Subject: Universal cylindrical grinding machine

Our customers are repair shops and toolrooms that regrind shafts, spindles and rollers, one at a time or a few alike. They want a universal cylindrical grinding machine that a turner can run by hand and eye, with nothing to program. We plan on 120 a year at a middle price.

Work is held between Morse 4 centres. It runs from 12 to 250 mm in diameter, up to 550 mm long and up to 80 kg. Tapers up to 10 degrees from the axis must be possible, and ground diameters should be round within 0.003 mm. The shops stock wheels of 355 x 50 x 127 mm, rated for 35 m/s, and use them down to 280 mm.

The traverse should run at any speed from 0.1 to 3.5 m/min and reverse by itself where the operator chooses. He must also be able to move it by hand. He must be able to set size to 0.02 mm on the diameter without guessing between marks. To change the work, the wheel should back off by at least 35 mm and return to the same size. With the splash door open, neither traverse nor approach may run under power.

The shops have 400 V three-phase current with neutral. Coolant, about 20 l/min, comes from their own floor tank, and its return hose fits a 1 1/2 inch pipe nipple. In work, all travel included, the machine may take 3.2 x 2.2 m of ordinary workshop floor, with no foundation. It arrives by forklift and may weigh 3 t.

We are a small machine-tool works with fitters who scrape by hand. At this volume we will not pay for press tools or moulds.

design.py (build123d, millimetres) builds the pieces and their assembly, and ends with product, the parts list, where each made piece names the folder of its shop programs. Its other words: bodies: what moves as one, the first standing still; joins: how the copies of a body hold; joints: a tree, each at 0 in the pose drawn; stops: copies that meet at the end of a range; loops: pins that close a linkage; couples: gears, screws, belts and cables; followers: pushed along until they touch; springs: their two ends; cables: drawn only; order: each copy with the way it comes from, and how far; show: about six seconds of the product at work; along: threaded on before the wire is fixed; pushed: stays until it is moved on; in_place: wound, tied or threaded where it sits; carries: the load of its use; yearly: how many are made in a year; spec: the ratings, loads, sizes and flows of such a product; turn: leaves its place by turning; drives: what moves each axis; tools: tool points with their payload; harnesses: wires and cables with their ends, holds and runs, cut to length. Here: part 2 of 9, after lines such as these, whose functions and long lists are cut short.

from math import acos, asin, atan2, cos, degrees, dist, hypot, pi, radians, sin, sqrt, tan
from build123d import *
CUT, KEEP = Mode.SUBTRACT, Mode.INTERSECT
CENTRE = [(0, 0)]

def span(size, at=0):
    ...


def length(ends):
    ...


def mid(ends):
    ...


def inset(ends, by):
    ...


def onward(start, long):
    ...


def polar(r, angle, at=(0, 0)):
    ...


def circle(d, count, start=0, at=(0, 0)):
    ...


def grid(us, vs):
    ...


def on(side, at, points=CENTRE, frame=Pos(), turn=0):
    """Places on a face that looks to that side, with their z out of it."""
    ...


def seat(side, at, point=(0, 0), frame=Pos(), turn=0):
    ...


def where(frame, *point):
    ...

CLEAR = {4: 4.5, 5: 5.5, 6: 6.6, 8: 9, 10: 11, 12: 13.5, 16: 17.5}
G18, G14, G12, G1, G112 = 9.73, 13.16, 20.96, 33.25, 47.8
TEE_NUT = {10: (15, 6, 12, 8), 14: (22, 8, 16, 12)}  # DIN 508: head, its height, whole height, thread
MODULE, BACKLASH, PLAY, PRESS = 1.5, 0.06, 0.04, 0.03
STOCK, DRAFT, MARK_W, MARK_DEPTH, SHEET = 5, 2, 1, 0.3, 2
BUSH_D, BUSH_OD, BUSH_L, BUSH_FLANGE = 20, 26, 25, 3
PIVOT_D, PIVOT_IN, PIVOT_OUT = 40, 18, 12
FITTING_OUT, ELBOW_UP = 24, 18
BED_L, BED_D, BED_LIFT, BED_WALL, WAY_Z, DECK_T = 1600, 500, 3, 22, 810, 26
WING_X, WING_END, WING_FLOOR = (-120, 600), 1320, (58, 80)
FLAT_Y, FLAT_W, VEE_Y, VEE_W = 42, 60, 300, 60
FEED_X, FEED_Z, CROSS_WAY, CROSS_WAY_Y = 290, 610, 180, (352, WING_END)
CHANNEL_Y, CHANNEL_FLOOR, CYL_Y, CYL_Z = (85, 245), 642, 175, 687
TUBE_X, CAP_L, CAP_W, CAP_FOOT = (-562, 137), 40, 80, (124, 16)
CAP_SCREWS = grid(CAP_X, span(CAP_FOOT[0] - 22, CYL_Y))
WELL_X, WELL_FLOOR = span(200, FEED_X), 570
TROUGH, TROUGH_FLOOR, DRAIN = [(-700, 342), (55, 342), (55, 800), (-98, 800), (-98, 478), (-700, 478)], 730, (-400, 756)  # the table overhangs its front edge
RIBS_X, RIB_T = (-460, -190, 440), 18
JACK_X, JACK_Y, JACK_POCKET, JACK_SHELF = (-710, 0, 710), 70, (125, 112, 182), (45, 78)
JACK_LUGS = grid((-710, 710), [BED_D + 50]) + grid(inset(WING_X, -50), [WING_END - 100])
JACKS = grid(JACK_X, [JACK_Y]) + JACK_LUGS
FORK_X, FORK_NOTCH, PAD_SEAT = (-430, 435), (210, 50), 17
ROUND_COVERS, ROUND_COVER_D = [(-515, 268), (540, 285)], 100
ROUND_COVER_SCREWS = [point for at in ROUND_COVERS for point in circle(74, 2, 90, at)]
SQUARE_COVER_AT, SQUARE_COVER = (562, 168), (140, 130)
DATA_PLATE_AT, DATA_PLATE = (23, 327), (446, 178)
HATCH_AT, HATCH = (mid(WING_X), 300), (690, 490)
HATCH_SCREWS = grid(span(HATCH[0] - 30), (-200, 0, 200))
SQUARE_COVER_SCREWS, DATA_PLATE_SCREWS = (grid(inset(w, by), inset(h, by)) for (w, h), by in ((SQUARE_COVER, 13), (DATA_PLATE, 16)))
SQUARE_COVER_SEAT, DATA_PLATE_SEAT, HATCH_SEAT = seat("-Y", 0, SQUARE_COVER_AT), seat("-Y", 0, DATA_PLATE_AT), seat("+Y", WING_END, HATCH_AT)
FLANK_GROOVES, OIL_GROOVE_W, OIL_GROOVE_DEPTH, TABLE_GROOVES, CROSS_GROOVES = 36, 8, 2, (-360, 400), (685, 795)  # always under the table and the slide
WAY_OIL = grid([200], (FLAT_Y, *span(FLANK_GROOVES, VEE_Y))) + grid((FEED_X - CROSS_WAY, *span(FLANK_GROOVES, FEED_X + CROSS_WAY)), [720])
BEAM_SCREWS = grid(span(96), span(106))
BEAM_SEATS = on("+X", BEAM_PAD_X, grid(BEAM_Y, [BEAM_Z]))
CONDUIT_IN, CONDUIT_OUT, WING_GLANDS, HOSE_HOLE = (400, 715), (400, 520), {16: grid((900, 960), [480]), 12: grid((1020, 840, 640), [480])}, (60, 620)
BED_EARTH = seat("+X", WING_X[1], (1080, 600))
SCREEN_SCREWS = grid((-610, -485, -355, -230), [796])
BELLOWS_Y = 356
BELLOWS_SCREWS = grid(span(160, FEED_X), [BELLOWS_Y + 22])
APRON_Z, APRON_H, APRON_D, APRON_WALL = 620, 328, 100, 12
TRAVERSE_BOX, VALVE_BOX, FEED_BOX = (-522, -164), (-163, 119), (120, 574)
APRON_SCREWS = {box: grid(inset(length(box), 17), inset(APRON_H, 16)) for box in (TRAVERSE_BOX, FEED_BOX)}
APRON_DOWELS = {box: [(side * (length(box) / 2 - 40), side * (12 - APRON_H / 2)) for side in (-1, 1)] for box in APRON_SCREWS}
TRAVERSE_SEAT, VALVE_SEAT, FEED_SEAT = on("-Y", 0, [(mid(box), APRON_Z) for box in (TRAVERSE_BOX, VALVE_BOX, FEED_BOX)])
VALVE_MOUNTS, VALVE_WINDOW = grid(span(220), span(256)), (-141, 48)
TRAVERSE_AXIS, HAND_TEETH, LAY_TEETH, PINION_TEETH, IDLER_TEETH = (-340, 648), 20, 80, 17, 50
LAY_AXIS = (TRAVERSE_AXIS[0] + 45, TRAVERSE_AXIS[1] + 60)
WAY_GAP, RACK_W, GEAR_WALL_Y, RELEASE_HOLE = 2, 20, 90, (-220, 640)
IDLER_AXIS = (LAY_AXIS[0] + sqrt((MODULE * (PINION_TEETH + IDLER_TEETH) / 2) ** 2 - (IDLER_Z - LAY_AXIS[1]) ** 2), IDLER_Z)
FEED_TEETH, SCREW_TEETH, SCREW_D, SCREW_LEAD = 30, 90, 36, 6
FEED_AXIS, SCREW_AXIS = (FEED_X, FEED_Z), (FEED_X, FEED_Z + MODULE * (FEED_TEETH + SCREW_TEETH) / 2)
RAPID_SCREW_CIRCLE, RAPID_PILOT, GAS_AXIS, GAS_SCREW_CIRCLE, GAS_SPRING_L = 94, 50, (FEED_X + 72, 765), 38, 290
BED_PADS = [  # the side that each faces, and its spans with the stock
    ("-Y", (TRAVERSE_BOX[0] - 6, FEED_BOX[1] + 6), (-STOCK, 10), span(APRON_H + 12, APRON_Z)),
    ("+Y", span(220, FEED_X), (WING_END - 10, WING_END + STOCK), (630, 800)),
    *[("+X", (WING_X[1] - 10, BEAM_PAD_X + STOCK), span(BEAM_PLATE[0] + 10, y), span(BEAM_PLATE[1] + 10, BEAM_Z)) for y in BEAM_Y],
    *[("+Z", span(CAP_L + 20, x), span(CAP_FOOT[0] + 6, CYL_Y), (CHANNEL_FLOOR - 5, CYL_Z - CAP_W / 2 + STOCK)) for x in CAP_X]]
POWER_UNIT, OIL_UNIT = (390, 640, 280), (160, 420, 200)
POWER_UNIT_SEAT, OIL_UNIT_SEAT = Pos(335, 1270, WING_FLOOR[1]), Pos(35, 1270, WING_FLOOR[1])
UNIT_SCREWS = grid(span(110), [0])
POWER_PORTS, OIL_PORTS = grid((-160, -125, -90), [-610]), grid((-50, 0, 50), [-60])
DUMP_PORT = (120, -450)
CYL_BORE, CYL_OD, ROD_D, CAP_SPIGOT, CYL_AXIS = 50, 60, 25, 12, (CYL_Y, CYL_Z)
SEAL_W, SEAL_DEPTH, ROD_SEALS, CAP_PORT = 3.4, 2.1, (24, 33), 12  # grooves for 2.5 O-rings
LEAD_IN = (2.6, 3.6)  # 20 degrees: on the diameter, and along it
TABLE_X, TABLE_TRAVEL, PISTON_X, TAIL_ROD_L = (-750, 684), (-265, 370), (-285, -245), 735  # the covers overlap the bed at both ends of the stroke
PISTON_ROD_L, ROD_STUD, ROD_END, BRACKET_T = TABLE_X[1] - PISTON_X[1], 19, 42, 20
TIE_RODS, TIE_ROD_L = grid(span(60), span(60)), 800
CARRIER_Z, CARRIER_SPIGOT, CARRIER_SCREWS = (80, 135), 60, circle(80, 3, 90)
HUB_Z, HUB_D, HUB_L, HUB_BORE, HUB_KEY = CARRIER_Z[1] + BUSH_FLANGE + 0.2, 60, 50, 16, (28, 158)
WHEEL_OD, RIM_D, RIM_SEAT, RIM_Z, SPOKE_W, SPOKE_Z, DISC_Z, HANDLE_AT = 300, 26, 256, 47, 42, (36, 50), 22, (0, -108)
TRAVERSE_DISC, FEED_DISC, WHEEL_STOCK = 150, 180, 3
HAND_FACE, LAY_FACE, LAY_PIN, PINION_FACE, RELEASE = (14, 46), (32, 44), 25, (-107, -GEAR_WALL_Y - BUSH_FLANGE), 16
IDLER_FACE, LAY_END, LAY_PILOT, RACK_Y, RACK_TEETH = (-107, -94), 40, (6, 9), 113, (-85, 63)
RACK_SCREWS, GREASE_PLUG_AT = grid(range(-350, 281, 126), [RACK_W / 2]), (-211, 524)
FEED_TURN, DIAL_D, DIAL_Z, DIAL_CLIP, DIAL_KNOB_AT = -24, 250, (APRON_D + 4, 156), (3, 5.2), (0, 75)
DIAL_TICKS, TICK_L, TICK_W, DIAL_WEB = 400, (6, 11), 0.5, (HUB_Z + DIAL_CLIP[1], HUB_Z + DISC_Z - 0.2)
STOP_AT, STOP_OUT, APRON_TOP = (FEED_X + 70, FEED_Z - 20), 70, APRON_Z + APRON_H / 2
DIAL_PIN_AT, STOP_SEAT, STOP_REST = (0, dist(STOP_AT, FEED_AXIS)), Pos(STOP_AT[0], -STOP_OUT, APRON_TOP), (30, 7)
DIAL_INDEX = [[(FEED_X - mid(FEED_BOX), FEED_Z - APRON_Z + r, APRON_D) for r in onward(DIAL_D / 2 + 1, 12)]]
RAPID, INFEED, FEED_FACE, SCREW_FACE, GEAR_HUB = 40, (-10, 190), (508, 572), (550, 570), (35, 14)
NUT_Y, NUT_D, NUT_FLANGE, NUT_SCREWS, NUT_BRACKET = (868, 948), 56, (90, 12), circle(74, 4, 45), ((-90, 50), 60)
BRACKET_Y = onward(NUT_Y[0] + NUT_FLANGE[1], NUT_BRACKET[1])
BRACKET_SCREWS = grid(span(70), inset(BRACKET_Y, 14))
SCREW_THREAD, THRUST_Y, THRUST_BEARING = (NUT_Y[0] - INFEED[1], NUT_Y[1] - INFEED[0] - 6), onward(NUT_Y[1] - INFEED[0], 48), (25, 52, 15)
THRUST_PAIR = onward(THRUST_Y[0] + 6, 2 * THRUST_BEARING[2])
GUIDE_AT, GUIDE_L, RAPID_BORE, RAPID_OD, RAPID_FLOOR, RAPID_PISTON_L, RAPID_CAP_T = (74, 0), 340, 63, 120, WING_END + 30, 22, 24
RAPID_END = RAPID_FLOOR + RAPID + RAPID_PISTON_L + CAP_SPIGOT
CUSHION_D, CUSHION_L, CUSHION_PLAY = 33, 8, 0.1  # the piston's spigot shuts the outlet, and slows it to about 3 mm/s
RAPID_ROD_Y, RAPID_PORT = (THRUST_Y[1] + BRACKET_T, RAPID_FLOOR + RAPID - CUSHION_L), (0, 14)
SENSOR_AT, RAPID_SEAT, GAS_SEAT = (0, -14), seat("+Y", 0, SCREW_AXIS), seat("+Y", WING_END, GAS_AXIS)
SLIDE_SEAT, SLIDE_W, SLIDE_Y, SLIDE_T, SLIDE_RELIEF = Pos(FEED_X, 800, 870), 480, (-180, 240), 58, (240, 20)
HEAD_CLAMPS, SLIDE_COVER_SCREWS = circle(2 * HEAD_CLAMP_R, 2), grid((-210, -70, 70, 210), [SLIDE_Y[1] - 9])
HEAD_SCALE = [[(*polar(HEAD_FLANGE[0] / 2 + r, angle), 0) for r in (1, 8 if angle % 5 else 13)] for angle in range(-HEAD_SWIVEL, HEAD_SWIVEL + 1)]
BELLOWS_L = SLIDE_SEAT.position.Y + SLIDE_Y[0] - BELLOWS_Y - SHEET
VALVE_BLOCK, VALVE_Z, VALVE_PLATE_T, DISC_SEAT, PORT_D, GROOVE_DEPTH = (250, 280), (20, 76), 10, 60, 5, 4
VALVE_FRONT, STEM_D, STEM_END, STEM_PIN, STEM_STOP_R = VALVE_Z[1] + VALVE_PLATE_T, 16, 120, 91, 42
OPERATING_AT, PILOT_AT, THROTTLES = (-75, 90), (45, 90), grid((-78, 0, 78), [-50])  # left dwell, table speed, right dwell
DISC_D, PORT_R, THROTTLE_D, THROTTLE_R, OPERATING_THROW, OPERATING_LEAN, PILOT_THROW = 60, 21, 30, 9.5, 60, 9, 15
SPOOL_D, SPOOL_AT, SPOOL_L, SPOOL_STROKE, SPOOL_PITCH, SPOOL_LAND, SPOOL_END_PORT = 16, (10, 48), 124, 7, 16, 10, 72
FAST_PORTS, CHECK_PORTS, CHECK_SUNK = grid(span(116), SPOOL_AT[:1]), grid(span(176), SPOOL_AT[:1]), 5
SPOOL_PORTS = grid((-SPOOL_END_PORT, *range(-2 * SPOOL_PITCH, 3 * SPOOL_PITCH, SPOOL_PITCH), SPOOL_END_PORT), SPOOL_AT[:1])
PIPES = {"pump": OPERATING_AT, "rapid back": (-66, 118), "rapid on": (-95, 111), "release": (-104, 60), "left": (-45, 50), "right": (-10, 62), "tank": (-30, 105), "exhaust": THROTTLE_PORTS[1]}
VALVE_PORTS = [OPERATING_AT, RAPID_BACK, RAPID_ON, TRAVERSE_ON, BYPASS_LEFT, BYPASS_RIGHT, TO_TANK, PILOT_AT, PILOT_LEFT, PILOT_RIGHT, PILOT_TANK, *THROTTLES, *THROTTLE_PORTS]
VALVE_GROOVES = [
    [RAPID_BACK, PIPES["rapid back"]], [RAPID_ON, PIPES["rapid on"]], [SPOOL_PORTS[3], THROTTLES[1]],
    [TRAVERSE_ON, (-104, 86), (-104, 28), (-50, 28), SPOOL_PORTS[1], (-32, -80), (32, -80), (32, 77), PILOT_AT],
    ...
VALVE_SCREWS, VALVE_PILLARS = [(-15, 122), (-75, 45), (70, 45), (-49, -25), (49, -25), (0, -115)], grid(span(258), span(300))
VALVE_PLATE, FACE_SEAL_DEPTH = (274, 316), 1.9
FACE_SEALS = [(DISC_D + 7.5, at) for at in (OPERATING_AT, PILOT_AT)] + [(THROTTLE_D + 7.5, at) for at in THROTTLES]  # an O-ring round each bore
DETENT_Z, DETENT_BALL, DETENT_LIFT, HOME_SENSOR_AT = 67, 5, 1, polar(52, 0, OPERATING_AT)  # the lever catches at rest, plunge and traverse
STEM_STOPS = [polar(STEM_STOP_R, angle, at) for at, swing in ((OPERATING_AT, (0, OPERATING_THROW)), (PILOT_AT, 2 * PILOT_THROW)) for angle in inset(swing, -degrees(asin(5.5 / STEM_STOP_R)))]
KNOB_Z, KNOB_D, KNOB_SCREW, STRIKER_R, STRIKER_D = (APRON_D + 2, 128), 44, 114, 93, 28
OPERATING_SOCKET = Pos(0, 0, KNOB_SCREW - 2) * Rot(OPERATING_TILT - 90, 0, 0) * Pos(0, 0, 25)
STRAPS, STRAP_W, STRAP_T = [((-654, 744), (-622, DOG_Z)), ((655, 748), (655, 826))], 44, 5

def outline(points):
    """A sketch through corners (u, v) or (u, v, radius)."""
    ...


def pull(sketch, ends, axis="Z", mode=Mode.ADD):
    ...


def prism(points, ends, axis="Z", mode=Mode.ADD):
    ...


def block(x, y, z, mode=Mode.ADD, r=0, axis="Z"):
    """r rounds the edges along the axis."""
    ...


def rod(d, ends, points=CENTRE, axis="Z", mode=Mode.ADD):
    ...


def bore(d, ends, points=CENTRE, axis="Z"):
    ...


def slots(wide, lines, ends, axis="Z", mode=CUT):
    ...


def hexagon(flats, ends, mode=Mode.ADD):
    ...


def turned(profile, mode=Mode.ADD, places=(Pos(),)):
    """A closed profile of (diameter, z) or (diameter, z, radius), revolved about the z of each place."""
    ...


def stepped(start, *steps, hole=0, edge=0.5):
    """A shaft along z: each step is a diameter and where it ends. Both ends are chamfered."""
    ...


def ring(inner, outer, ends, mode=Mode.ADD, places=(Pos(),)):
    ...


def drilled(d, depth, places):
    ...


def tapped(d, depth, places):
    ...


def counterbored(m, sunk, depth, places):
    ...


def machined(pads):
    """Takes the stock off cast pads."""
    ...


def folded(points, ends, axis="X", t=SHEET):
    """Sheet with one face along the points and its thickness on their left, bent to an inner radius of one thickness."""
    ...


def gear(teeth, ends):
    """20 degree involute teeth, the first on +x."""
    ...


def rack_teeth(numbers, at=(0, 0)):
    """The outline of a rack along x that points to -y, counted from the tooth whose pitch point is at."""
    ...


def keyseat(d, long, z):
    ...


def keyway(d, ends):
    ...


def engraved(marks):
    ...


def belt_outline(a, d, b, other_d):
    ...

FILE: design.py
def make_flanged_bush(d=BUSH_D, outer=BUSH_OD, long=BUSH_L, flange=BUSH_FLANGE):
    with BuildPart() as part:
        stepped(flange - long, (outer + PRESS, 0), (outer + 2 * flange, flange), hole=d + PLAY, edge=0.3)
    return part.part


def make_tee_nut(size):
    with BuildPart() as part:
        head, thick, high, m = TEE_NUT[size]
        block(head, head, (-thick, 0))
        block(head, size - 0.4, (0, high - thick))
        bore(m, 2 * high)
    return part.part


def make_straight_fitting(d):
    with BuildPart() as part:
        stepped(-8, (d, 2), (d + 2, FITTING_OUT))
        hexagon(d + 4, (2, 8))
        hexagon(d + 4, (13, FITTING_OUT - 1))
        bore(round(d / 2), (-8, FITTING_OUT))
    return part.part


def make_nipple(d, hole, long):
    with BuildPart() as part:
        stepped(-9, (d, long), hole=hole)
    return part.part


def make_elbow_fitting(d):
    with BuildPart() as part:
        rod(d, (-8, ELBOW_UP))
        hexagon(d + 4, (2, 8))
        block(d + 3, d + 3, span(d + 3, ELBOW_UP))
        rod(d + 2, (0, FITTING_OUT), [(0, ELBOW_UP)], "X")
        bore(round(d / 2), (-8, ELBOW_UP + 4))
        bore(round(d / 2) - 0.5, (0, FITTING_OUT), [(0, ELBOW_UP)], "X")
    return part.part


def make_clamp_lever(stud):
    with BuildPart() as part:
        turned([(0, -stud), (8, -stud), (8, 0), (14, 0), (14, 6), (19, 7), (18, 28, 4), (0, 28)])
        turned([(0, 0), (11, 0), (8, 40), (12, 66, 4), (0, 66)], places=[Pos(0, 0, 19) * Rot(0, 72, 0)])
    return part.part


# Bed


def vee_way(at):
    half = [(VEE_W / 2 + 1, WAY_Z + 1), (5, WAY_Z + 5 - VEE_W / 2), (5, WAY_Z - 2 - VEE_W / 2)]
    return [(at - u, z) for u, z in half] + [(at + u, z) for u, z in half[::-1]]


def oil_grooves():
    """One along each flat way and each flank of a V: its line and its floor."""
    flat, flank = WAY_Z - OIL_GROOVE_DEPTH, WAY_Z - (VEE_W - FLANK_GROOVES + OIL_GROOVE_W) / 2 - OIL_GROOVE_DEPTH
    lines = [grid(TABLE_GROOVES, [y]) for _, y in WAY_OIL[:3]] + [grid([x], CROSS_GROOVES) for x, _ in WAY_OIL[3:]]
    return list(zip(lines, (flat, flank, flank) * 2))


def bed_casting():
    """A ribbed box, open below."""
    with BuildPart() as part:
        top, roof, inner_x = WAY_Z + STOCK, WAY_Z - DECK_T, inset(BED_L, BED_WALL)
        (x0, x1), (w0, w1) = span(BED_L), WING_X
        prism([(x0, 0, 6), (x1, 0, 6), (x1, BED_D, 6), (w1, BED_D, 12), (w1, WING_END, 6), (w0, WING_END, 6), (w0, BED_D, 12), (x0, BED_D, 6)], (BED_LIFT, top))
        block(inner_x, inset((0, BED_D), BED_WALL), (0, roof), CUT, 12)
        for heights in ((0, WING_FLOOR[0]), (WING_FLOOR[1], roof)):
            block(inset(WING_X, BED_WALL), (BED_D, WING_END - BED_WALL), heights, CUT, 12)
        for x in RIBS_X:
            block(span(RIB_T, x), (10, BED_D - 10), (WING_FLOOR[0], top))
            block(span(RIB_T, x), (100, 440), (200, 570), CUT, 60, "X")
        # walls of the channel, the V ways, the trough and the well
        block(inset(BED_L, 10), (CHANNEL_Y[0] - 18, CHANNEL_Y[1] + 18), (CHANNEL_FLOOR - 18, top))
        block(inset(BED_L, 10), span(VEE_W + 40, VEE_Y), (roof - 28, top))
        block(span(VEE_W + 30, FEED_X + CROSS_WAY), (VEE_Y, WING_END - 10), (roof - 28, top))
        pull(offset(outline(TROUGH), 18, kind=Kind.INTERSECTION, mode=Mode.PRIVATE), (TROUGH_FLOOR - 18, top))
        block(inset(WELL_X, -18), (BED_D - 10, WING_END - 10), (WELL_FLOOR - 18, top))
        block(span(70, mid((LAY_AXIS[0], IDLER_AXIS[0]))), (10, GEAR_WALL_Y), (LAY_AXIS[1] - 28, roof + 2))
        block((inner_x[0], x1), CHANNEL_Y, (CHANNEL_FLOOR, top + 20), CUT, 4, "X")
        block(onward(x0, BED_WALL), inset(onward(RACK_Y - RACK_W, RACK_W), -5), (roof, top + 20), CUT, 4, "X")
        prism([(*point, 12) for point in TROUGH], (TROUGH_FLOOR, top), mode=CUT)
        block(WELL_X, (BED_D, WING_END - BED_WALL), (WELL_FLOOR, top), CUT, 8)
        for _, *spans in BED_PADS:
            block(*spans)
        # levelling pockets, lugs and fork notches
        wide, deep, high = JACK_POCKET
        for x in JACK_X:
            block(span(wide + 36, x), (10, deep + 18), (BED_LIFT, high + 18))
            for heights in ((-20, JACK_SHELF[0]), (JACK_SHELF[1], high)):
                block(span(wide, x), (0, deep), heights, CUT, 8, "Y")
        for x, y in JACK_LUGS:
            block(span(130, x), span(130, y), JACK_SHELF, r=12)
        for x in FORK_X:
            block(span(FORK_NOTCH[0], x), (0, WING_END), (-20, FORK_NOTCH[1]), CUT, 12, "Y")
        # openings for lifting bars, hoses, valves and power units
        bore(56, (0, BED_D), ROUND_COVERS, "Y")
        bore(60, (WING_END - BED_WALL, WING_END), [HOSE_HOLE], "Y")
        bore(30, (-STOCK, BED_WALL), [RELEASE_HOLE], "Y")
        block(span(SQUARE_COVER[0] - 50, SQUARE_COVER_AT[0]), (0, BED_WALL), span(SQUARE_COVER[1] - 50, SQUARE_COVER_AT[1]), CUT, 12, "Y")
        left_edge, right_edge = VALVE_WINDOW
        prism([(left_edge, 520, 10), (right_edge, 520, 10), (right_edge, 756, 10), (-112, 756, 10), (left_edge, 722, 10)], (-STOCK, BED_WALL), "Y", CUT)
        block((-100, right_edge), (BED_WALL, CHANNEL_Y[0]), (652, 750), CUT, 12, "Y")
        block((-60, 260), (BED_D - BED_WALL, BED_D), (300, 535), CUT, 40, "Y")
        block(span(HATCH[0] - 70, HATCH_AT[0]), (WING_END - BED_WALL, WING_END), (WING_FLOOR[1], 530), CUT)
    return part.part


def make_bed():
    with BuildPart() as part:
        add(bed_casting())
        block(2 * BED_L, (-STOCK, 2 * WING_END), onward(WAY_Z, STOCK), CUT)
        machined(BED_PADS)
        prism(vee_way(VEE_Y), BED_L, "X", CUT)
        prism(vee_way(FEED_X + CROSS_WAY), CROSS_WAY_Y, "Y", CUT)
        for line, floor in oil_grooves():
            slots(OIL_GROOVE_W, [line], (floor, WAY_Z))
        bore(6, (WAY_Z - DECK_T - 28, WAY_Z), WAY_OIL)
        bore(20, JACK_SHELF, JACKS)
        bore(8, WING_FLOOR, [where(frame, *point)[:2] for frame in (POWER_UNIT_SEAT, OIL_UNIT_SEAT) for point in UNIT_SCREWS])
        tapped(8, 12, on("+Z", CYL_Z - CAP_W / 2, CAP_SCREWS))
        tapped(6, 13, on("+Z", WAY_Z, BELLOWS_SCREWS) + on("-Y", 0, ROUND_COVER_SCREWS) + on("+Z", 0, SQUARE_COVER_SCREWS, SQUARE_COVER_SEAT) + on("+Z", 0, HATCH_SCREWS, HATCH_SEAT)
               + on("+Y", WING_END, circle(GAS_SCREW_CIRCLE, 2, 0, GAS_AXIS)) + [BED_EARTH])
        tapped(4, 9, on("+Z", 0, DATA_PLATE_SCREWS, DATA_PLATE_SEAT))
        tapped(8, 16.5, on("+Z", 0, VALVE_MOUNTS, VALVE_SEAT) + on("-Y", 0, [low for low, _ in STRAPS]) + on("+Y", BED_D, SCREEN_SCREWS))
        for box, frame in ((TRAVERSE_BOX, TRAVERSE_SEAT), (FEED_BOX, FEED_SEAT)):
            tapped(8, 14, on("+Z", 0, APRON_SCREWS[box], frame))
            drilled(6, BED_WALL, on("+Z", 0, APRON_DOWELS[box], frame))
        tapped(10, 14.5, on("+Y", WING_END, circle(RAPID_SCREW_CIRCLE, 4, 45, SCREW_AXIS)))
        tapped(12, 21, [place for frame in BEAM_SEATS for place in on("+Z", 0, BEAM_SCREWS, frame)])
        # seats of the shafts, and holes in the walls
        bore(BUSH_OD, (0, GEAR_WALL_Y), [LAY_AXIS], "Y")
        bore(16, (0, GEAR_WALL_Y), [IDLER_AXIS], "Y")
        bore(BUSH_OD, (0, BED_D), [FEED_AXIS], "Y")
        bore(BUSH_OD, (BED_D - BED_WALL, WING_END), [SCREW_AXIS], "Y")
        bore(RAPID_PILOT, onward(WING_END, -7), [SCREW_AXIS], "Y")
        bore(16, onward(WING_END, -BED_WALL), [(FEED_X - GUIDE_AT[0], SCREW_AXIS[1])], "Y")
        bore(23, onward(WING_END, -BED_WALL), [GAS_AXIS], "Y")
        bore(G112, onward(BED_D, -BED_WALL), [DRAIN], "Y")
        bore(40, onward(-BED_L / 2, BED_WALL), [(CYL_Y, CYL_Z)], "X")
        bore(50, onward(-BED_L / 2, BED_WALL), [CONDUIT_IN], "X")
        bore(50, onward(BED_L / 2, -BED_WALL), [CONDUIT_OUT], "X")
        for d, points in WING_GLANDS.items():
            bore(d, onward(WING_X[1], -BED_WALL), points, "X")
    return part.part


def make_levelling_pad():
    with BuildPart() as part:
        turned([(0, 0), (70, 0), (70, 10), (44, PAD_SEAT + 3), (22, PAD_SEAT + 3), (22, PAD_SEAT), (0, PAD_SEAT)])
    return part.part


def make_plate(size, thick, r, hole, points):
    with BuildPart() as part:
        block(*size, (0, thick), r=r)
        bore(hole, (0, thick), points)
    return part.part


def make_round_cover():
    with BuildPart() as part:
        rod(ROUND_COVER_D, (0, 3))
        bore(CLEAR[6], (0, 3), circle(dist(*ROUND_COVER_SCREWS[:2]), 2, 90))
    return part.part


def make_square_cover():
    return make_plate(SQUARE_COVER, 5, 8, CLEAR[6], SQUARE_COVER_SCREWS)


def make_front_plate():
    return make_plate(DATA_PLATE, SHEET, 2, CLEAR[4], DATA_PLATE_SCREWS)


def make_data_plate():
    return make_plate([side - 12 for side in DATA_PLATE], 1, 2, CLEAR[4], DATA_PLATE_SCREWS)


def make_hatch():
    with BuildPart() as part:
        add(make_plate(HATCH, SHEET, 8, CLEAR[6], HATCH_SCREWS))
        slots(6, [grid(span(200, x), [y]) for x in (-140, 140) for y in range(90, 211, 20)], (0, SHEET))
    return part.part


def make_pump_unit(tank, ports):
    """Tank with pump motor, terminal box and ports on its lid; the origin lies between the screws of its foot."""
    with BuildPart() as part:
        wide, long, high = tank
        block(wide, (-20 - long, -20), (0, high), r=10)
        block(140, (-25, 15), (0, 4))
        bore(CLEAR[8], (0, 4), UNIT_SCREWS)
        block(110, (-330, -200), (high, high + 30))
        rod(138, (-400, -160), [(0, high + 75)], "Y")
        rod(70, (-160, -100), [(0, high + 75)], "Y")
        block((60, 100), (-340, -240), (high + 85, high + 145))
        bore(G14, (high - 12, high), ports)
    return part.part


def make_hydraulic_unit():
    with BuildPart() as part:
        add(make_pump_unit(POWER_UNIT, POWER_PORTS))
        bore(G12, onward(POWER_UNIT[2], -30), [DUMP_PORT])
    return part.part


def make_dump_valve():
    """Without current it opens the pump to the tank."""
    with BuildPart() as part:
        stepped(-27, (13, -12), (G12, 0), (20, 66))
        hexagon(27, (0, 9))
        block((-18, 28), 36, (14, 56), r=6)
    return part.part


# Table cylinder


def seal_groove(d, z, outside=True):
    ring(*sorted((d, d + 2 * SEAL_DEPTH * (-1 if outside else 1))), span(SEAL_W, z), CUT)


def bell_mouth(d, places):
    turned([(0, 0), (d + LEAD_IN[0], 0), (d, -LEAD_IN[1]), (0, -LEAD_IN[1])], CUT, places)


def rod_lead_in(shoulder, way):
    turned([(ROD_D - PLAY - LEAD_IN[0], shoulder), (ROD_D - PLAY + LEAD_IN[0], shoulder), (ROD_D - PLAY + LEAD_IN[0], shoulder + 2 * way * LEAD_IN[1])], CUT)


def make_cylinder_tube():
    with BuildPart() as part:
        ring(CYL_BORE, CYL_OD, length(TUBE_X))
        bell_mouth(CYL_BORE, [Rot(turn, 0, 0) * Pos(0, 0, length(TUBE_X) / 2) for turn in (0, 180)])
    return part.part


def make_cylinder_cap():
    with BuildPart() as part:
        foot = onward(-CAP_W / 2, CAP_FOOT[1])
        half = [(CAP_FOOT[0] / 2, foot[0]), (CAP_FOOT[0] / 2, foot[1]), (CAP_W / 2, foot[1]), (CAP_W / 2, CAP_W / 2)]
        prism(half + [(-x, y) for x, y in half[::-1]], (0, CAP_L))
        rod(CYL_BORE - PLAY, (-CAP_SPIGOT, 0))
        bore(ROD_D, (0, CAP_L))
        bore(ROD_D + 8, (-CAP_SPIGOT, CAP_PORT + 5))
        seal_groove(CYL_BORE, -CAP_SPIGOT / 2)
        for z in ROD_SEALS:
            seal_groove(ROD_D, z, False)
        tapped(G14, 10, on("+Y", CAP_W / 2, [(0, CAP_PORT)]))
        bore(6, (0, CAP_W / 2), [(0, CAP_PORT)], "Y")
        bore(CLEAR[8], (0, CAP_L), TIE_RODS)
        bore(CLEAR[8], foot, [(y - CYL_Y, CAP_L / 2) for _, y in CAP_SCREWS[:2]], "Y")
    return part.part


def make_piston():
    with BuildPart() as part:
        stepped(0, (CYL_BORE - 2 * PLAY, length(PISTON_X)), hole=16)
        seal_groove(CYL_BORE, length(PISTON_X) / 2)
    return part.part


def make_tail_rod():
    with BuildPart() as part:
        stepped(-ROD_STUD, (16, -3), (13, 0), (ROD_D - PLAY, TAIL_ROD_L), edge=1.5)
        rod_lead_in(0, 1)
    return part.part


def make_piston_rod():
    with BuildPart() as part:
        stepped(-ROD_STUD, (16, -3), (13, 0), (ROD_D - PLAY, PISTON_ROD_L), (16, PISTON_ROD_L + ROD_END), edge=1.5)
        rod_lead_in(0, 1)
    return part.part


# Hand traverse


def in_box(box, point):
    return point[0] - mid(box), point[1] - APRON_Z


def apron_casting(box):
    """A tray with a post in each corner, cast with stock outside."""
    (x0, x1), (y0, y1), post = inset(length(box), APRON_WALL), inset(APRON_H, APRON_WALL), (38, 20)
    side = [(x1 - post[0], y0, 8), (x1 - post[0], y0 + post[1], 8), (x1, y0 + post[1], 8), (x1, y1 - post[1], 8), (x1 - post[0], y1 - post[1], 8), (x1 - post[0], y1, 8)]
    with BuildPart() as part:
        block(length(box) + 2 * WHEEL_STOCK, APRON_H + 2 * WHEEL_STOCK, inset((0, APRON_D), -WHEEL_STOCK), r=6)
        prism(side + [(-x, -y, r) for x, y, r in side], (-STOCK, APRON_D - APRON_WALL), mode=CUT)
        if box == FEED_BOX:
            u, v = in_box(box, STOP_AT)
            block(span(34, u), onward(v + 5, 30), (STOP_OUT - 17, APRON_D))
            block((u - 4, u + 46), span(18, v), (APRON_D - APRON_WALL, 2 * APRON_D), CUT, 4)
    return part.part


def apron_housing(box, axis):
    add(apron_casting(box))
    block(length(box), APRON_H, (0, APRON_D), KEEP, 4)
    counterbored(8, 9, APRON_D, on("+Z", APRON_D, APRON_SCREWS[box]))
    bore(6, (0, 20), APRON_DOWELS[box])
    bore(8, (20, APRON_D), APRON_DOWELS[box])
    with Locations(in_box(box, axis)):
        bore(CARRIER_SPIGOT, onward(APRON_D, -APRON_WALL))
        bore(CLEAR[6], onward(APRON_D, -APRON_WALL), CARRIER_SCREWS)


def make_traverse_housing():
    with BuildPart() as part:
        apron_housing(TRAVERSE_BOX, TRAVERSE_AXIS)
        bore(16, onward(APRON_D, -APRON_WALL), [in_box(TRAVERSE_BOX, at) for at in (LAY_AXIS, GREASE_PLUG_AT)])
    return part.part


def make_grease_plug():
    with BuildPart() as part:
        stepped(-10, (16, 0), (30, 12), edge=2)
        hexagon(8, (6, 12), CUT)
    return part.part


def carrier(*outside):
    turned([(BUSH_OD, CARRIER_Z[0]), (CARRIER_SPIGOT - 2, CARRIER_Z[0]), (CARRIER_SPIGOT - PLAY, CARRIER_Z[0] + 1), (CARRIER_SPIGOT - PLAY, APRON_D), *outside, (BUSH_OD, CARRIER_Z[1])])
    tapped(6, 10, on("-Z", APRON_D, CARRIER_SCREWS))


def make_traverse_carrier():
    with BuildPart() as part:
        carrier((215, APRON_D), (215, APRON_D + 12, 3), (170, APRON_D + 12), (170, CARRIER_Z[1], 4))
    return part.part


def make_feed_carrier():
    with BuildPart() as part:
        carrier((96, APRON_D), (96, CARRIER_Z[1], 2))
    return part.part


def hand_shaft(start, *steps):
    end = HUB_Z + HUB_L - 1
    stepped(start, *steps, (BUSH_D, HUB_Z), (HUB_BORE, end))
    keyseat(HUB_BORE, *HUB_KEY)
    tapped(8, 14, on("+Z", end))


def make_traverse_shaft():
    with BuildPart() as part:
        hand_shaft(HAND_FACE[0], (25, CARRIER_Z[0] - BUSH_FLANGE))
        gear(HAND_TEETH, HAND_FACE)
    return part.part


def spider(disc, stock=0):
    """Hub, disc, four spokes and the ring that carries the rim."""
    with BuildPart() as part:
        hub, outer, inner, (low, high) = HUB_D + 2 * stock, RIM_SEAT + 3 * PRESS + 2 * stock, RIM_SEAT - 16, span(18, RIM_Z)
        dish = [(64, HUB_L + stock), (64, HUB_L - 6, 2), (84, HUB_L - 6, 2), (88, HUB_L + 4, 3)] if disc == TRAVERSE_DISC else [(60, HUB_L + stock), (60, HUB_L + 4)]
        turned([(0, -stock), (hub, -stock), (hub, DISC_Z - stock), (disc, DISC_Z - stock), (disc, SPOKE_Z[0]), (inner, SPOKE_Z[0]), (outer, low), (outer, high), (inner + 4, high),
                (inner, SPOKE_Z[1]), (TRAVERSE_DISC - 14, SPOKE_Z[1]), (TRAVERSE_DISC - 30, HUB_L + 4), *dish[::-1], (0, HUB_L + stock)])
        with BuildSketch(mode=Mode.PRIVATE) as windows:
            Circle(inner / 2 - 1)
            Circle(disc / 2 + 1, mode=CUT)
            for turn in (0, 90):
                Rectangle(SPOKE_W, WHEEL_OD, turn, mode=CUT)
            fillet(windows.vertices(), 7)
        pull(windows.sketch, (0, 2 * HUB_L), mode=CUT)
    return part.part


def make_traverse_wheel(disc=TRAVERSE_DISC):
    with BuildPart() as part:
        add(spider(disc))
        bore(HUB_BORE, (0, HUB_L))
        keyway(HUB_BORE, (0, HUB_L))
        bore(10, SPOKE_Z, [HANDLE_AT])
    return part.part


def make_wheel_rim():
    with BuildPart() as part:
        Torus((WHEEL_OD - RIM_D) / 2, RIM_D / 2)
        bore(RIM_SEAT, RIM_D)
    return part.part


def make_wheel_cap():
    with BuildPart() as part:
        stepped(-13, (8, -2), (6, 0), (50, 8), edge=1)
        drilled(4, 4, on("+Z", 8, circle(34, 4, 0)))
    return part.part


def make_wheel_handle():
    with BuildPart() as part:
        turned([(0, -13), (10, -13), (10, 0), (16, 0), (15, 14), (28, 52, 30), (20, 72, 5), (0, 72)])
    return part.part


def make_lay_shaft():
    with BuildPart() as part:
        stepped(PINION_FACE[0], (BUSH_D, LAY_END))
        gear(PINION_TEETH, PINION_FACE)
        bore(5, BUSH_D, [(0, LAY_PIN)], "X")
        drilled(*LAY_PILOT, on("+Z", LAY_END))
    return part.part


def make_release_plunger():
    """Its nose turns in the end of the lay shaft."""
    with BuildPart() as part:
        stepped(1 - LAY_PILOT[1], (LAY_PILOT[0] - PLAY, 0), (12, 40))
    return part.part


def make_lay_gear():
    with BuildPart() as part:
        stepped(BUSH_FLANGE + RELEASE, (36, LAY_FACE[1]))
        gear(LAY_TEETH, LAY_FACE)
        bore(BUSH_D, (0, LAY_FACE[1]))
        bore(5, 36, [(0, LAY_PIN)], "X")
    return part.part


def make_idler():
    with BuildPart() as part:
        stepped(IDLER_FACE[0], (32, -GEAR_WALL_Y - 0.2))
        gear(IDLER_TEETH, IDLER_FACE)
        bore(BUSH_D, (IDLER_FACE[0], 0))
    return part.part


def make_idler_stud():
    with BuildPart() as part:
        stepped(IDLER_FACE[0] - 6, (30, IDLER_FACE[0]), (BUSH_D - PLAY, -GEAR_WALL_Y), (16 + PRESS, 35 - GEAR_WALL_Y))
    return part.part


def make_rack():
    with BuildPart() as part:
        first, last = (k * pi * MODULE for k in RACK_TEETH)
        prism(grid([first], (RACK_W - MODULE, -MODULE)) + rack_teeth(RACK_TEETH) + grid([last], (-MODULE, RACK_W - MODULE)), (0, RACK_W))
        tapped(6, 9.5, on("+Y", RACK_W - MODULE, RACK_SCREWS))
    return part.part


def make_spring(wire, outer, long, coils):
    with BuildPart() as part:
        path = Edge.make_helix((long - wire) / coils, long - wire, (outer - wire) / 2, (0, 0, wire / 2))
        with BuildSketch(Plane(path @ 0, z_dir=path % 0)) as section:
            Circle(wire / 2)
        sweep(section.sketch, path, is_frenet=True)
    return part.part


def make_release_cylinder():
    with BuildPart() as part:
        stepped(LAY_FACE[1] + 4, (36, APRON_D - APRON_WALL), (16, APRON_D - 1))
        bore(12 + PLAY, (0, LAY_END + 40))
        rod(10, (0, 32), [(0, 72)], "X")
    return part.part


# Infeed


def make_feed_housing():
    with BuildPart() as part:
        apron_housing(FEED_BOX, FEED_AXIS)
        u, v = in_box(FEED_BOX, STOP_AT)
        bore(16, (v, APRON_H), [(u, STOP_OUT)], "Y")
        bore(6, onward(APRON_H / 2, -APRON_WALL), [(u + STOP_REST[0], STOP_OUT - STOP_REST[1])], "Y")
        engraved(DIAL_INDEX)
    return part.part


def make_feed_shaft():
    with BuildPart() as part:
        hand_shaft(-FEED_FACE[1] - GEAR_HUB[1])
        bore(5, BUSH_D, [(0, -FEED_FACE[1] - GEAR_HUB[1] / 2)], "Y")
    return part.part


def make_feed_wheel():
    with BuildPart() as part:
        add(make_traverse_wheel(FEED_DISC))
        ring(HUB_D - 3, HUB_D, DIAL_CLIP, CUT)
        bore(8, (0, HUB_L), [DIAL_KNOB_AT])
    return part.part


def ticked(every):
    """The outlines of the notches in the dial's edge, one at every so many ticks."""
    half = degrees(TICK_W / DIAL_D)
    return [[polar(DIAL_D / 2 - deep, 360 * k / DIAL_TICKS + turn) for deep, turn in ((-1, -3 * half), (MARK_DEPTH, 0), (-1, 3 * half))] for k in range(0, DIAL_TICKS, every)]

def make_dial():
    with BuildPart() as part:
        hole, inner, (back, front) = HUB_D + PLAY, DIAL_D - 16, DIAL_WEB
        turned([(hole, back), (inner, back), (inner, DIAL_Z[0]), (DIAL_D, DIAL_Z[0]), (DIAL_D, DIAL_Z[1], 3), (FEED_DISC, DIAL_Z[1]), (FEED_DISC, front), (hole, front)])
        bore(8, DIAL_WEB, [DIAL_PIN_AT])
        ticks = [extrude(Pos(0, 0, DIAL_Z[0]) * outline(ticked(DIAL_TICKS)[0]), long, dir=(0, 0, 1), mode=Mode.PRIVATE) for long in TICK_L]
        add([Rot(0, 0, 360 * k / DIAL_TICKS) * ticks[k % 10 == 0] for k in range(DIAL_TICKS)], mode=CUT)
    return part.part


def make_dial_knob():
    with BuildPart() as part:
        turned([(0, 0), (8, 0), (8, 35), (22, 35), (24, 46), (46, 52, 4), (46, 76, 12), (0, 76)])
    return part.part


def make_circlip(d, groove, thick):
    with BuildPart() as part:
        ring(groove, d + 10, (0, thick))
        block((0, d), 8, (0, thick), CUT)
    return part.part


def make_stop_shaft():
    with BuildPart() as part:
        turned([(0, STOP_AT[1] - APRON_TOP - 9), (16 - PLAY, STOP_AT[1] - APRON_TOP - 9, 1), (16 - PLAY, 0), (26, 0), (26, 20, 6), (0, 20)])
        seal_groove(16, -APRON_WALL / 2)
        bore(8, 26, [(0, 7), (0, STOP_AT[1] - APRON_TOP)], "X")
    return part.part


def pinned_gear(teeth, face, start):
    stepped(start, (GEAR_HUB[0], face[1] + GEAR_HUB[1]))
    gear(teeth, face)
    bore(BUSH_D, (start, face[1] + GEAR_HUB[1]))
    bore(5, GEAR_HUB[0], [(0, face[1] + GEAR_HUB[1] / 2)], "Y")


def make_feed_pinion():
    with BuildPart() as part:
        pinned_gear(FEED_TEETH, FEED_FACE, BED_D + BUSH_FLANGE + 0.2)
    return part.part


def make_screw_gear():
    with BuildPart() as part:
        pinned_gear(SCREW_TEETH, SCREW_FACE, SCREW_FACE[0])
    return part.part


def make_feed_screw():
    with BuildPart() as part:
        stepped(BED_D - BUSH_L, (BUSH_D, SCREW_FACE[1] + GEAR_HUB[1]), (28, SCREW_THREAD[0]), (SCREW_D, SCREW_THREAD[1]), (29, THRUST_PAIR[0]), (THRUST_BEARING[0], THRUST_PAIR[1] - 3),
                (THRUST_BEARING[0] - 2.3, THRUST_PAIR[1]), (THRUST_BEARING[0], THRUST_PAIR[1] + 9))
        bore(5, BUSH_D, [(0, SCREW_FACE[1] + GEAR_HUB[1] / 2)], "Y")
    return part.part


def make_stop_collar():
    with BuildPart() as part:
        stepped(-16, (48, 0), hole=28 + PLAY)
        bore(6, (0, 24), [(0, -8)], "X")
    return part.part


def make_feed_nut():
    with BuildPart() as part:
        stepped(NUT_Y[0], (NUT_FLANGE[0], BRACKET_Y[0]), (NUT_D - PLAY, NUT_Y[1]), hole=SCREW_D)
        bore(CLEAR[6], NUT_Y, NUT_SCREWS)
    return part.part


def make_nut_bracket():
    with BuildPart() as part:
        top = WAY_Z + WAY_GAP + SLIDE_RELIEF[1] - SCREW_AXIS[1]
        block(NUT_BRACKET[0], (-NUT_FLANGE[0] / 2 - 3, top), BRACKET_Y)
        bore(NUT_D, BRACKET_Y)
        tapped(6, 15, on("-Z", BRACKET_Y[0], NUT_SCREWS))
        tapped(10, 21, on("+Y", top, BRACKET_SCREWS))
        tapped(8, 12, on("+Z", BRACKET_Y[1], [(FEED_X - GAS_AXIS[0], GAS_AXIS[1] - SCREW_AXIS[1])]))
    return part.part


def make_thrust_housing():
    with BuildPart() as part:
        stepped(THRUST_Y[0], (NUT_FLANGE[0], THRUST_Y[1]), hole=44)
        bore(THRUST_BEARING[1], (THRUST_PAIR[0], THRUST_Y[1]))
        tapped(6, 12, on("+Z", THRUST_Y[1], NUT_SCREWS))
    return part.part


def make_thrust_spacer():
    with BuildPart() as part:
        stepped(THRUST_PAIR[1], (THRUST_BEARING[1] - 0.1, THRUST_Y[1]), hole=44)
    return part.part


def make_thrust_plate():
    with BuildPart() as part:
        pull(belt_outline((0, 0), NUT_FLANGE[0], GUIDE_AT, 32), onward(THRUST_Y[1], BRACKET_T))
        for d, points in ((16, CENTRE), (12, [GUIDE_AT]), (CLEAR[6], NUT_SCREWS)):
            bore(d, onward(THRUST_Y[1], BRACKET_T), points)
    return part.part


def make_guide_rod():
    with BuildPart() as part:
        stepped(-ROD_STUD, (12, -3), (9.5, 0), (16 - 2 * PLAY, GUIDE_L), edge=1)
    return part.part


def make_rapid_rod():
    with BuildPart() as part:
        near, far = RAPID_ROD_Y
        stepped(near - ROD_STUD, (16, near - 3), (13, near), (ROD_D - PLAY, far), (13, far + 3), (16, far + ROD_STUD), edge=1.5)
        rod_lead_in(far, -1)
    return part.part


def make_rapid_piston():
    with BuildPart() as part:
        stepped(-CUSHION_L, (CUSHION_D - CUSHION_PLAY, 0), (RAPID_BORE - 2 * PLAY, RAPID_PISTON_L), hole=16)
        seal_groove(RAPID_BORE, RAPID_PISTON_L / 2)
    return part.part


def make_rapid_cylinder():
    with BuildPart() as part:
        stepped(WING_END - 6, (RAPID_PILOT - PLAY, WING_END), (RAPID_OD, RAPID_END), hole=ROD_D, edge=1)
        bore(RAPID_BORE, (RAPID_FLOOR, RAPID_END))
        bell_mouth(RAPID_BORE, [Pos(0, 0, RAPID_END)])
        bore(CUSHION_D, onward(RAPID_FLOOR, -CAP_PORT - 5))
        seal_groove(ROD_D, WING_END + 2, False)
        bore(CLEAR[10], (WING_END, RAPID_END), circle(RAPID_SCREW_CIRCLE, 4, 45))
        tapped(G14, 10, on("+Y", RAPID_OD / 2, [(0, RAPID_FLOOR - CAP_PORT)]))
        bore(6, (0, RAPID_OD), [(0, RAPID_FLOOR - CAP_PORT)], "Y")
    return part.part


def make_rapid_cap():
    with BuildPart() as part:
        stepped(-CAP_SPIGOT, (RAPID_BORE - PLAY, 0), (RAPID_OD, RAPID_CAP_T), edge=1)
        bore(48, (-CAP_SPIGOT, 0))
        seal_groove(RAPID_BORE, -CAP_SPIGOT / 2)
        for d, points in ((CLEAR[10], circle(RAPID_SCREW_CIRCLE, 4, 45)), (G14, [RAPID_PORT]), (12, [SENSOR_AT])):
            bore(d, (0, RAPID_CAP_T), points)
    return part.part


def make_rapid_sensor():
    with BuildPart() as part:
        rod(12, (1 - CAP_SPIGOT - RAPID_CAP_T, 22))
        hexagon(17, (0, 6))
    return part.part


def make_rapid_throttle():
    """A needle valve with a lock nut on the rod side, set to 20 mm/s."""
    with BuildPart() as part:
        add(make_elbow_fitting(G14))
        hexagon(13, onward(ELBOW_UP + 8, 5))
        rod(8, onward(ELBOW_UP + 8, 18))
    return part.part


def make_gas_spring():
    with BuildPart() as part:
        rod(22, (-GAS_SPRING_L, 0))
        slots(24, [circle(GAS_SCREW_CIRCLE, 2)], (0, 5), mode=Mode.ADD)
        bore(CLEAR[6], (0, 5), circle(GAS_SCREW_CIRCLE, 2))
        bore(8 + PLAY, (-GAS_SPRING_L, -5))
    return part.part


# Wheel slide


def runners(sides, flat, vee, under):
    """The underside of a table or slide as (across, z): a flat strip and a V rib."""
    low, (a, b), tip = under - WAY_GAP, span(FLAT_W, flat), 8
    return [(sides[0], under), (a, under), (a, low), (b, low), (b, under), (vee - VEE_W / 2 - WAY_GAP, under), (vee - tip, low - VEE_W / 2 + tip),
            (vee + tip, low - VEE_W / 2 + tip), (vee + VEE_W / 2 + WAY_GAP, under), (sides[1], under)]


def slide_casting():
    with BuildPart() as part:
        ends = inset(SLIDE_Y, -STOCK)
        prism([(u, z - STOCK) for u, z in runners(span(SLIDE_W), -CROSS_WAY, CROSS_WAY, -SLIDE_T)] + grid(span(-SLIDE_W), [STOCK]), ends, "Y")
        block(SLIDE_RELIEF[0], ends, (-2 * SLIDE_T, SLIDE_RELIEF[1] - SLIDE_T - STOCK), CUT, 8, "Y")
    return part.part


def make_wheel_slide():
    with BuildPart() as part:
        prism(runners(span(SLIDE_W), -CROSS_WAY, CROSS_WAY, -SLIDE_T) + grid(span(-SLIDE_W), [0]), SLIDE_Y, "Y")
        block(SLIDE_RELIEF[0], SLIDE_Y, onward(-SLIDE_T, SLIDE_RELIEF[1]), CUT)
        bore(PIVOT_D, (-PIVOT_IN, 0))
        tapped(16, 26, on("+Z", 0, HEAD_CLAMPS))
        tapped(6, 12, on("+Z", 0, SLIDE_COVER_SCREWS))
        counterbored(10, 11, SLIDE_T, on("+Z", 0, BRACKET_SCREWS, Pos(0, -SLIDE_SEAT.position.Y)))
        engraved(HEAD_SCALE)
    return part.part


def make_pivot_pin():
    with BuildPart() as part:
        stepped(-PIVOT_IN, (PIVOT_D + PRESS, 0), (PIVOT_D - PRESS, PIVOT_OUT), edge=1.5)
    return part.part


def make_slide_cover():
    with BuildPart() as part:
        half, low = SLIDE_W / 2 + 2 * SHEET, WAY_GAP - SLIDE_T
        folded([(half, low), (half, SHEET), (-half, SHEET), (-half, low)], onward(SLIDE_Y[1] - 18, 530), "Y")
        bore(CLEAR[6], (0, SHEET), SLIDE_COVER_SCREWS)
    return part.part


def make_bellows_frame():
    with BuildPart() as part:
        folded([(0, SLIDE_T), (0, 0), (32, 0)], SLIDE_RELIEF[0] - 20)
        bore(CLEAR[6], (0, SHEET), [(x - FEED_X, y - BELLOWS_Y) for x, y in BELLOWS_SCREWS])
    return part.part


def make_bellows():
    """A pleated hood over both cross ways."""
    with BuildPart() as part:
        pleats = [(BELLOWS_L * k / 16, SLIDE_T - 12 * (k % 2)) for k in range(17)]
        prism(pleats + grid((BELLOWS_L, 0), [0]), SLIDE_W - 16, "X")
        prism([(y, z - 2) for y, z in pleats] + grid((BELLOWS_L, 0), [0]), SLIDE_W - 20, "X", CUT)
        for y in (0, BELLOWS_L - 1):
            block(SLIDE_W - 16, onward(y, 1), (SLIDE_T / 2, SLIDE_T - 1))
    return part.part


# Valves


def make_port_plate():
    with BuildPart() as part:
        add(make_plate(VALVE_BLOCK, VALVE_Z[0], 4, CLEAR[8], [*VALVE_MOUNTS, HOME_SENSOR_AT]))
        tapped(G14, 10, on("-Z", 0, PIPES.values()))
        bore(PORT_D, (0, VALVE_Z[0]), PIPES.values())
        bore(6, (0, VALVE_Z[0]), VALVE_SCREWS)
    return part.part


def make_valve_block():
    with BuildPart() as part:
        block(*VALVE_BLOCK, VALVE_Z)
        for d, points in ((DISC_D, [OPERATING_AT, PILOT_AT]), (THROTTLE_D, THROTTLES)):
            bore(d, (DISC_SEAT, VALVE_Z[1]), points)
        for d, points in ((PORT_D - 1, VALVE_PORTS), (CLEAR[8], [*VALVE_MOUNTS, HOME_SENSOR_AT]), (CLEAR[6], VALVE_SCREWS)):
            bore(d, VALVE_Z, points)
        bore(SPOOL_D, VALVE_BLOCK[0], [SPOOL_AT], "X")
        bore(PORT_D - 1, (0, SPOOL_AT[1]), SPOOL_PORTS + FAST_PORTS + CHECK_PORTS)
        tapped(G18, 13, on("-Z", VALVE_Z[0], CHECK_PORTS))
        bore(8, (OPERATING_AT[1], VALVE_BLOCK[1] / 2), [(OPERATING_AT[0], DETENT_Z)], "Y")
        for d, at in FACE_SEALS:
            ring(d - SEAL_W, d + SEAL_W, onward(VALVE_Z[1], -FACE_SEAL_DEPTH), CUT, [Pos(at)])
        tapped(G12, 16, [seat(side, x, SPOOL_AT) for side, x in zip(("-X", "+X"), span(VALVE_BLOCK[0]))])
        grooved(VALVE_GROOVES, VALVE_Z[0])
    return part.part


def grooved(lines, face):
    slots(PORT_D, [pair for line in lines for pair in zip(line, line[1:])], onward(face, GROOVE_DEPTH))


def make_valve_plate():
    with BuildPart() as part:
        add(make_plate(VALVE_PLATE, VALVE_PLATE_T, 4, CLEAR[8], VALVE_MOUNTS))
        for d, points in ((STEM_D, [OPERATING_AT, PILOT_AT, *THROTTLES]), (CLEAR[6], VALVE_SCREWS), (6, STEM_STOPS), (4, VALVE_PILLARS), (8, [HOME_SENSOR_AT])):
            bore(d, (0, VALVE_PLATE_T), points)
    return part.part


def kidneys(valve):
    """At rest the operating disc holds the wheel back, drains the traverse and joins both ends of the table cylinder; thrown, it feeds the rapid and the traverse."""
    arc = lambda first, last: [polar(PORT_R, angle) for angle in range(first, last + 1, 30)]
    return {"operating": [CENTRE + arc(75, 105), arc(135, 195) + [polar(11, angle) for angle in (235, 270, 305)] + arc(345, 405), arc(255, 315)],
            "pilot": [CENTRE + arc(90, 90), arc(120, 420)], "throttle": [CENTRE + [polar(2 + k * 1.5, 30 * k - 60) for k in range(6)]]}[valve]


def make_disc(valve):
    with BuildPart() as part:
        stepped(DISC_SEAT, ((THROTTLE_D if valve == "throttle" else DISC_D) - PLAY, VALVE_Z[1] - PLAY), (STEM_D - PLAY, STEM_END), edge=0.3)
        seal_groove(STEM_D, VALVE_Z[1] + VALVE_PLATE_T / 2)
        grooved(kidneys(valve), DISC_SEAT)
        for z in {"operating": [STEM_PIN], "pilot": [STEM_PIN, KNOB_Z[0] + 5], "throttle": []}[valve]:
            bore(5, STEM_D, [(0, z)], "X")
        if valve == "operating":
            drilled(5, STEM_D + 2, [Rot(0, 0, OPERATING_LEAN) * seat("+X", STEM_D / 2 + 1, (0, KNOB_SCREW))])
            drilled(4, 3, [Rot(0, 0, -turn) * seat("+Y", DISC_D / 2, (0, DETENT_Z)) for turn in (0, OPERATING_THROW / 2, OPERATING_THROW)])
    return part.part


def make_reversing_spool():
    with BuildPart() as part:
        neck, land, (near, far) = SPOOL_D - 6, SPOOL_D - PRESS, span(SPOOL_LAND, SPOOL_PITCH)
        stepped(-SPOOL_L / 2, (land, -42), (neck, -far), (land, -near), (neck, near), (land, far), (neck, 42), (land, SPOOL_L / 2))
    return part.part


def make_spool_plug():
    with BuildPart() as part:
        stepped((SPOOL_L - VALVE_BLOCK[0]) / 2 + SPOOL_STROKE, (10, -13), (G12, -3), (18, 0))
        hexagon(27, (0, 9))
    return part.part


def make_check_valve():
    """Opens toward the spool."""
    with BuildPart() as part:
        stepped(-7, (G18, 0), hole=3)
    return part.part


def make_detent():
    with BuildPart() as part:
        stepped(0.5, (8, 19.5))
        bore(DETENT_BALL + PLAY, (0, 8))
        hexagon(4, (16, 20), CUT)
    return part.part


def make_detent_ball():
    with BuildPart() as part:
        Sphere(DETENT_BALL / 2)
    return part.part


def make_home_sensor():
    with BuildPart() as part:
        stepped(-30, (8, 0))
    return part.part


def make_valve_cover():
    with BuildPart() as part:
        folded([(APRON_H / 2, 1), (APRON_H / 2, APRON_D), (-APRON_H / 2, APRON_D), (-APRON_H / 2, 1)], length(VALVE_BOX) - 2)
        bore(STEM_D + 4, onward(APRON_D, -SHEET), [OPERATING_AT, PILOT_AT, *THROTTLES])
        bore(CLEAR[4], onward(APRON_D, -SHEET), VALVE_PILLARS)
    return part.part


def make_valve_facia():
    with BuildPart() as part:
        add(make_plate(VALVE_PLATE, 1, 4, CLEAR[4], VALVE_PILLARS))
        bore(STEM_D + 4, (0, 1), [OPERATING_AT, PILOT_AT, *THROTTLES])
    return part.part


def knob():
    low, high = KNOB_Z
    turned([(0, low), (KNOB_D + 10, low), (KNOB_D + 10, low + 3), (KNOB_D, low + 6), (KNOB_D, high, 3), (0, high)])
    bore(STEM_D, (low, STEM_END + 2))


def make_valve_knob():
    with BuildPart() as part:
        knob()
        bore(8, (0, KNOB_D), [(0, KNOB_SCREW)], "Y")
    return part.part


def make_operating_hub():
    with BuildPart() as part:
        knob()
        bore(5, 2 * KNOB_D, [(0, KNOB_SCREW)], "X")
        drilled(8, 20, [OPERATING_SOCKET])
    return part.part


def make_lever_rod(d, long, stud):
    with BuildPart() as part:
        stepped(-stud, (d - 2, -2), (d - 4, 0), (d, long), (d - 4, long + 2), (d - 2, long + 14))
    return part.part


def make_lever_grip(m, d, long):
    with BuildPart() as part:
        turned([(0, 0), (m + 8, 0), (d, 0.75 * long, long / 2), (0.8 * d, long, d / 4), (0, long)])
        bore(m, (0, 16))
    return part.part
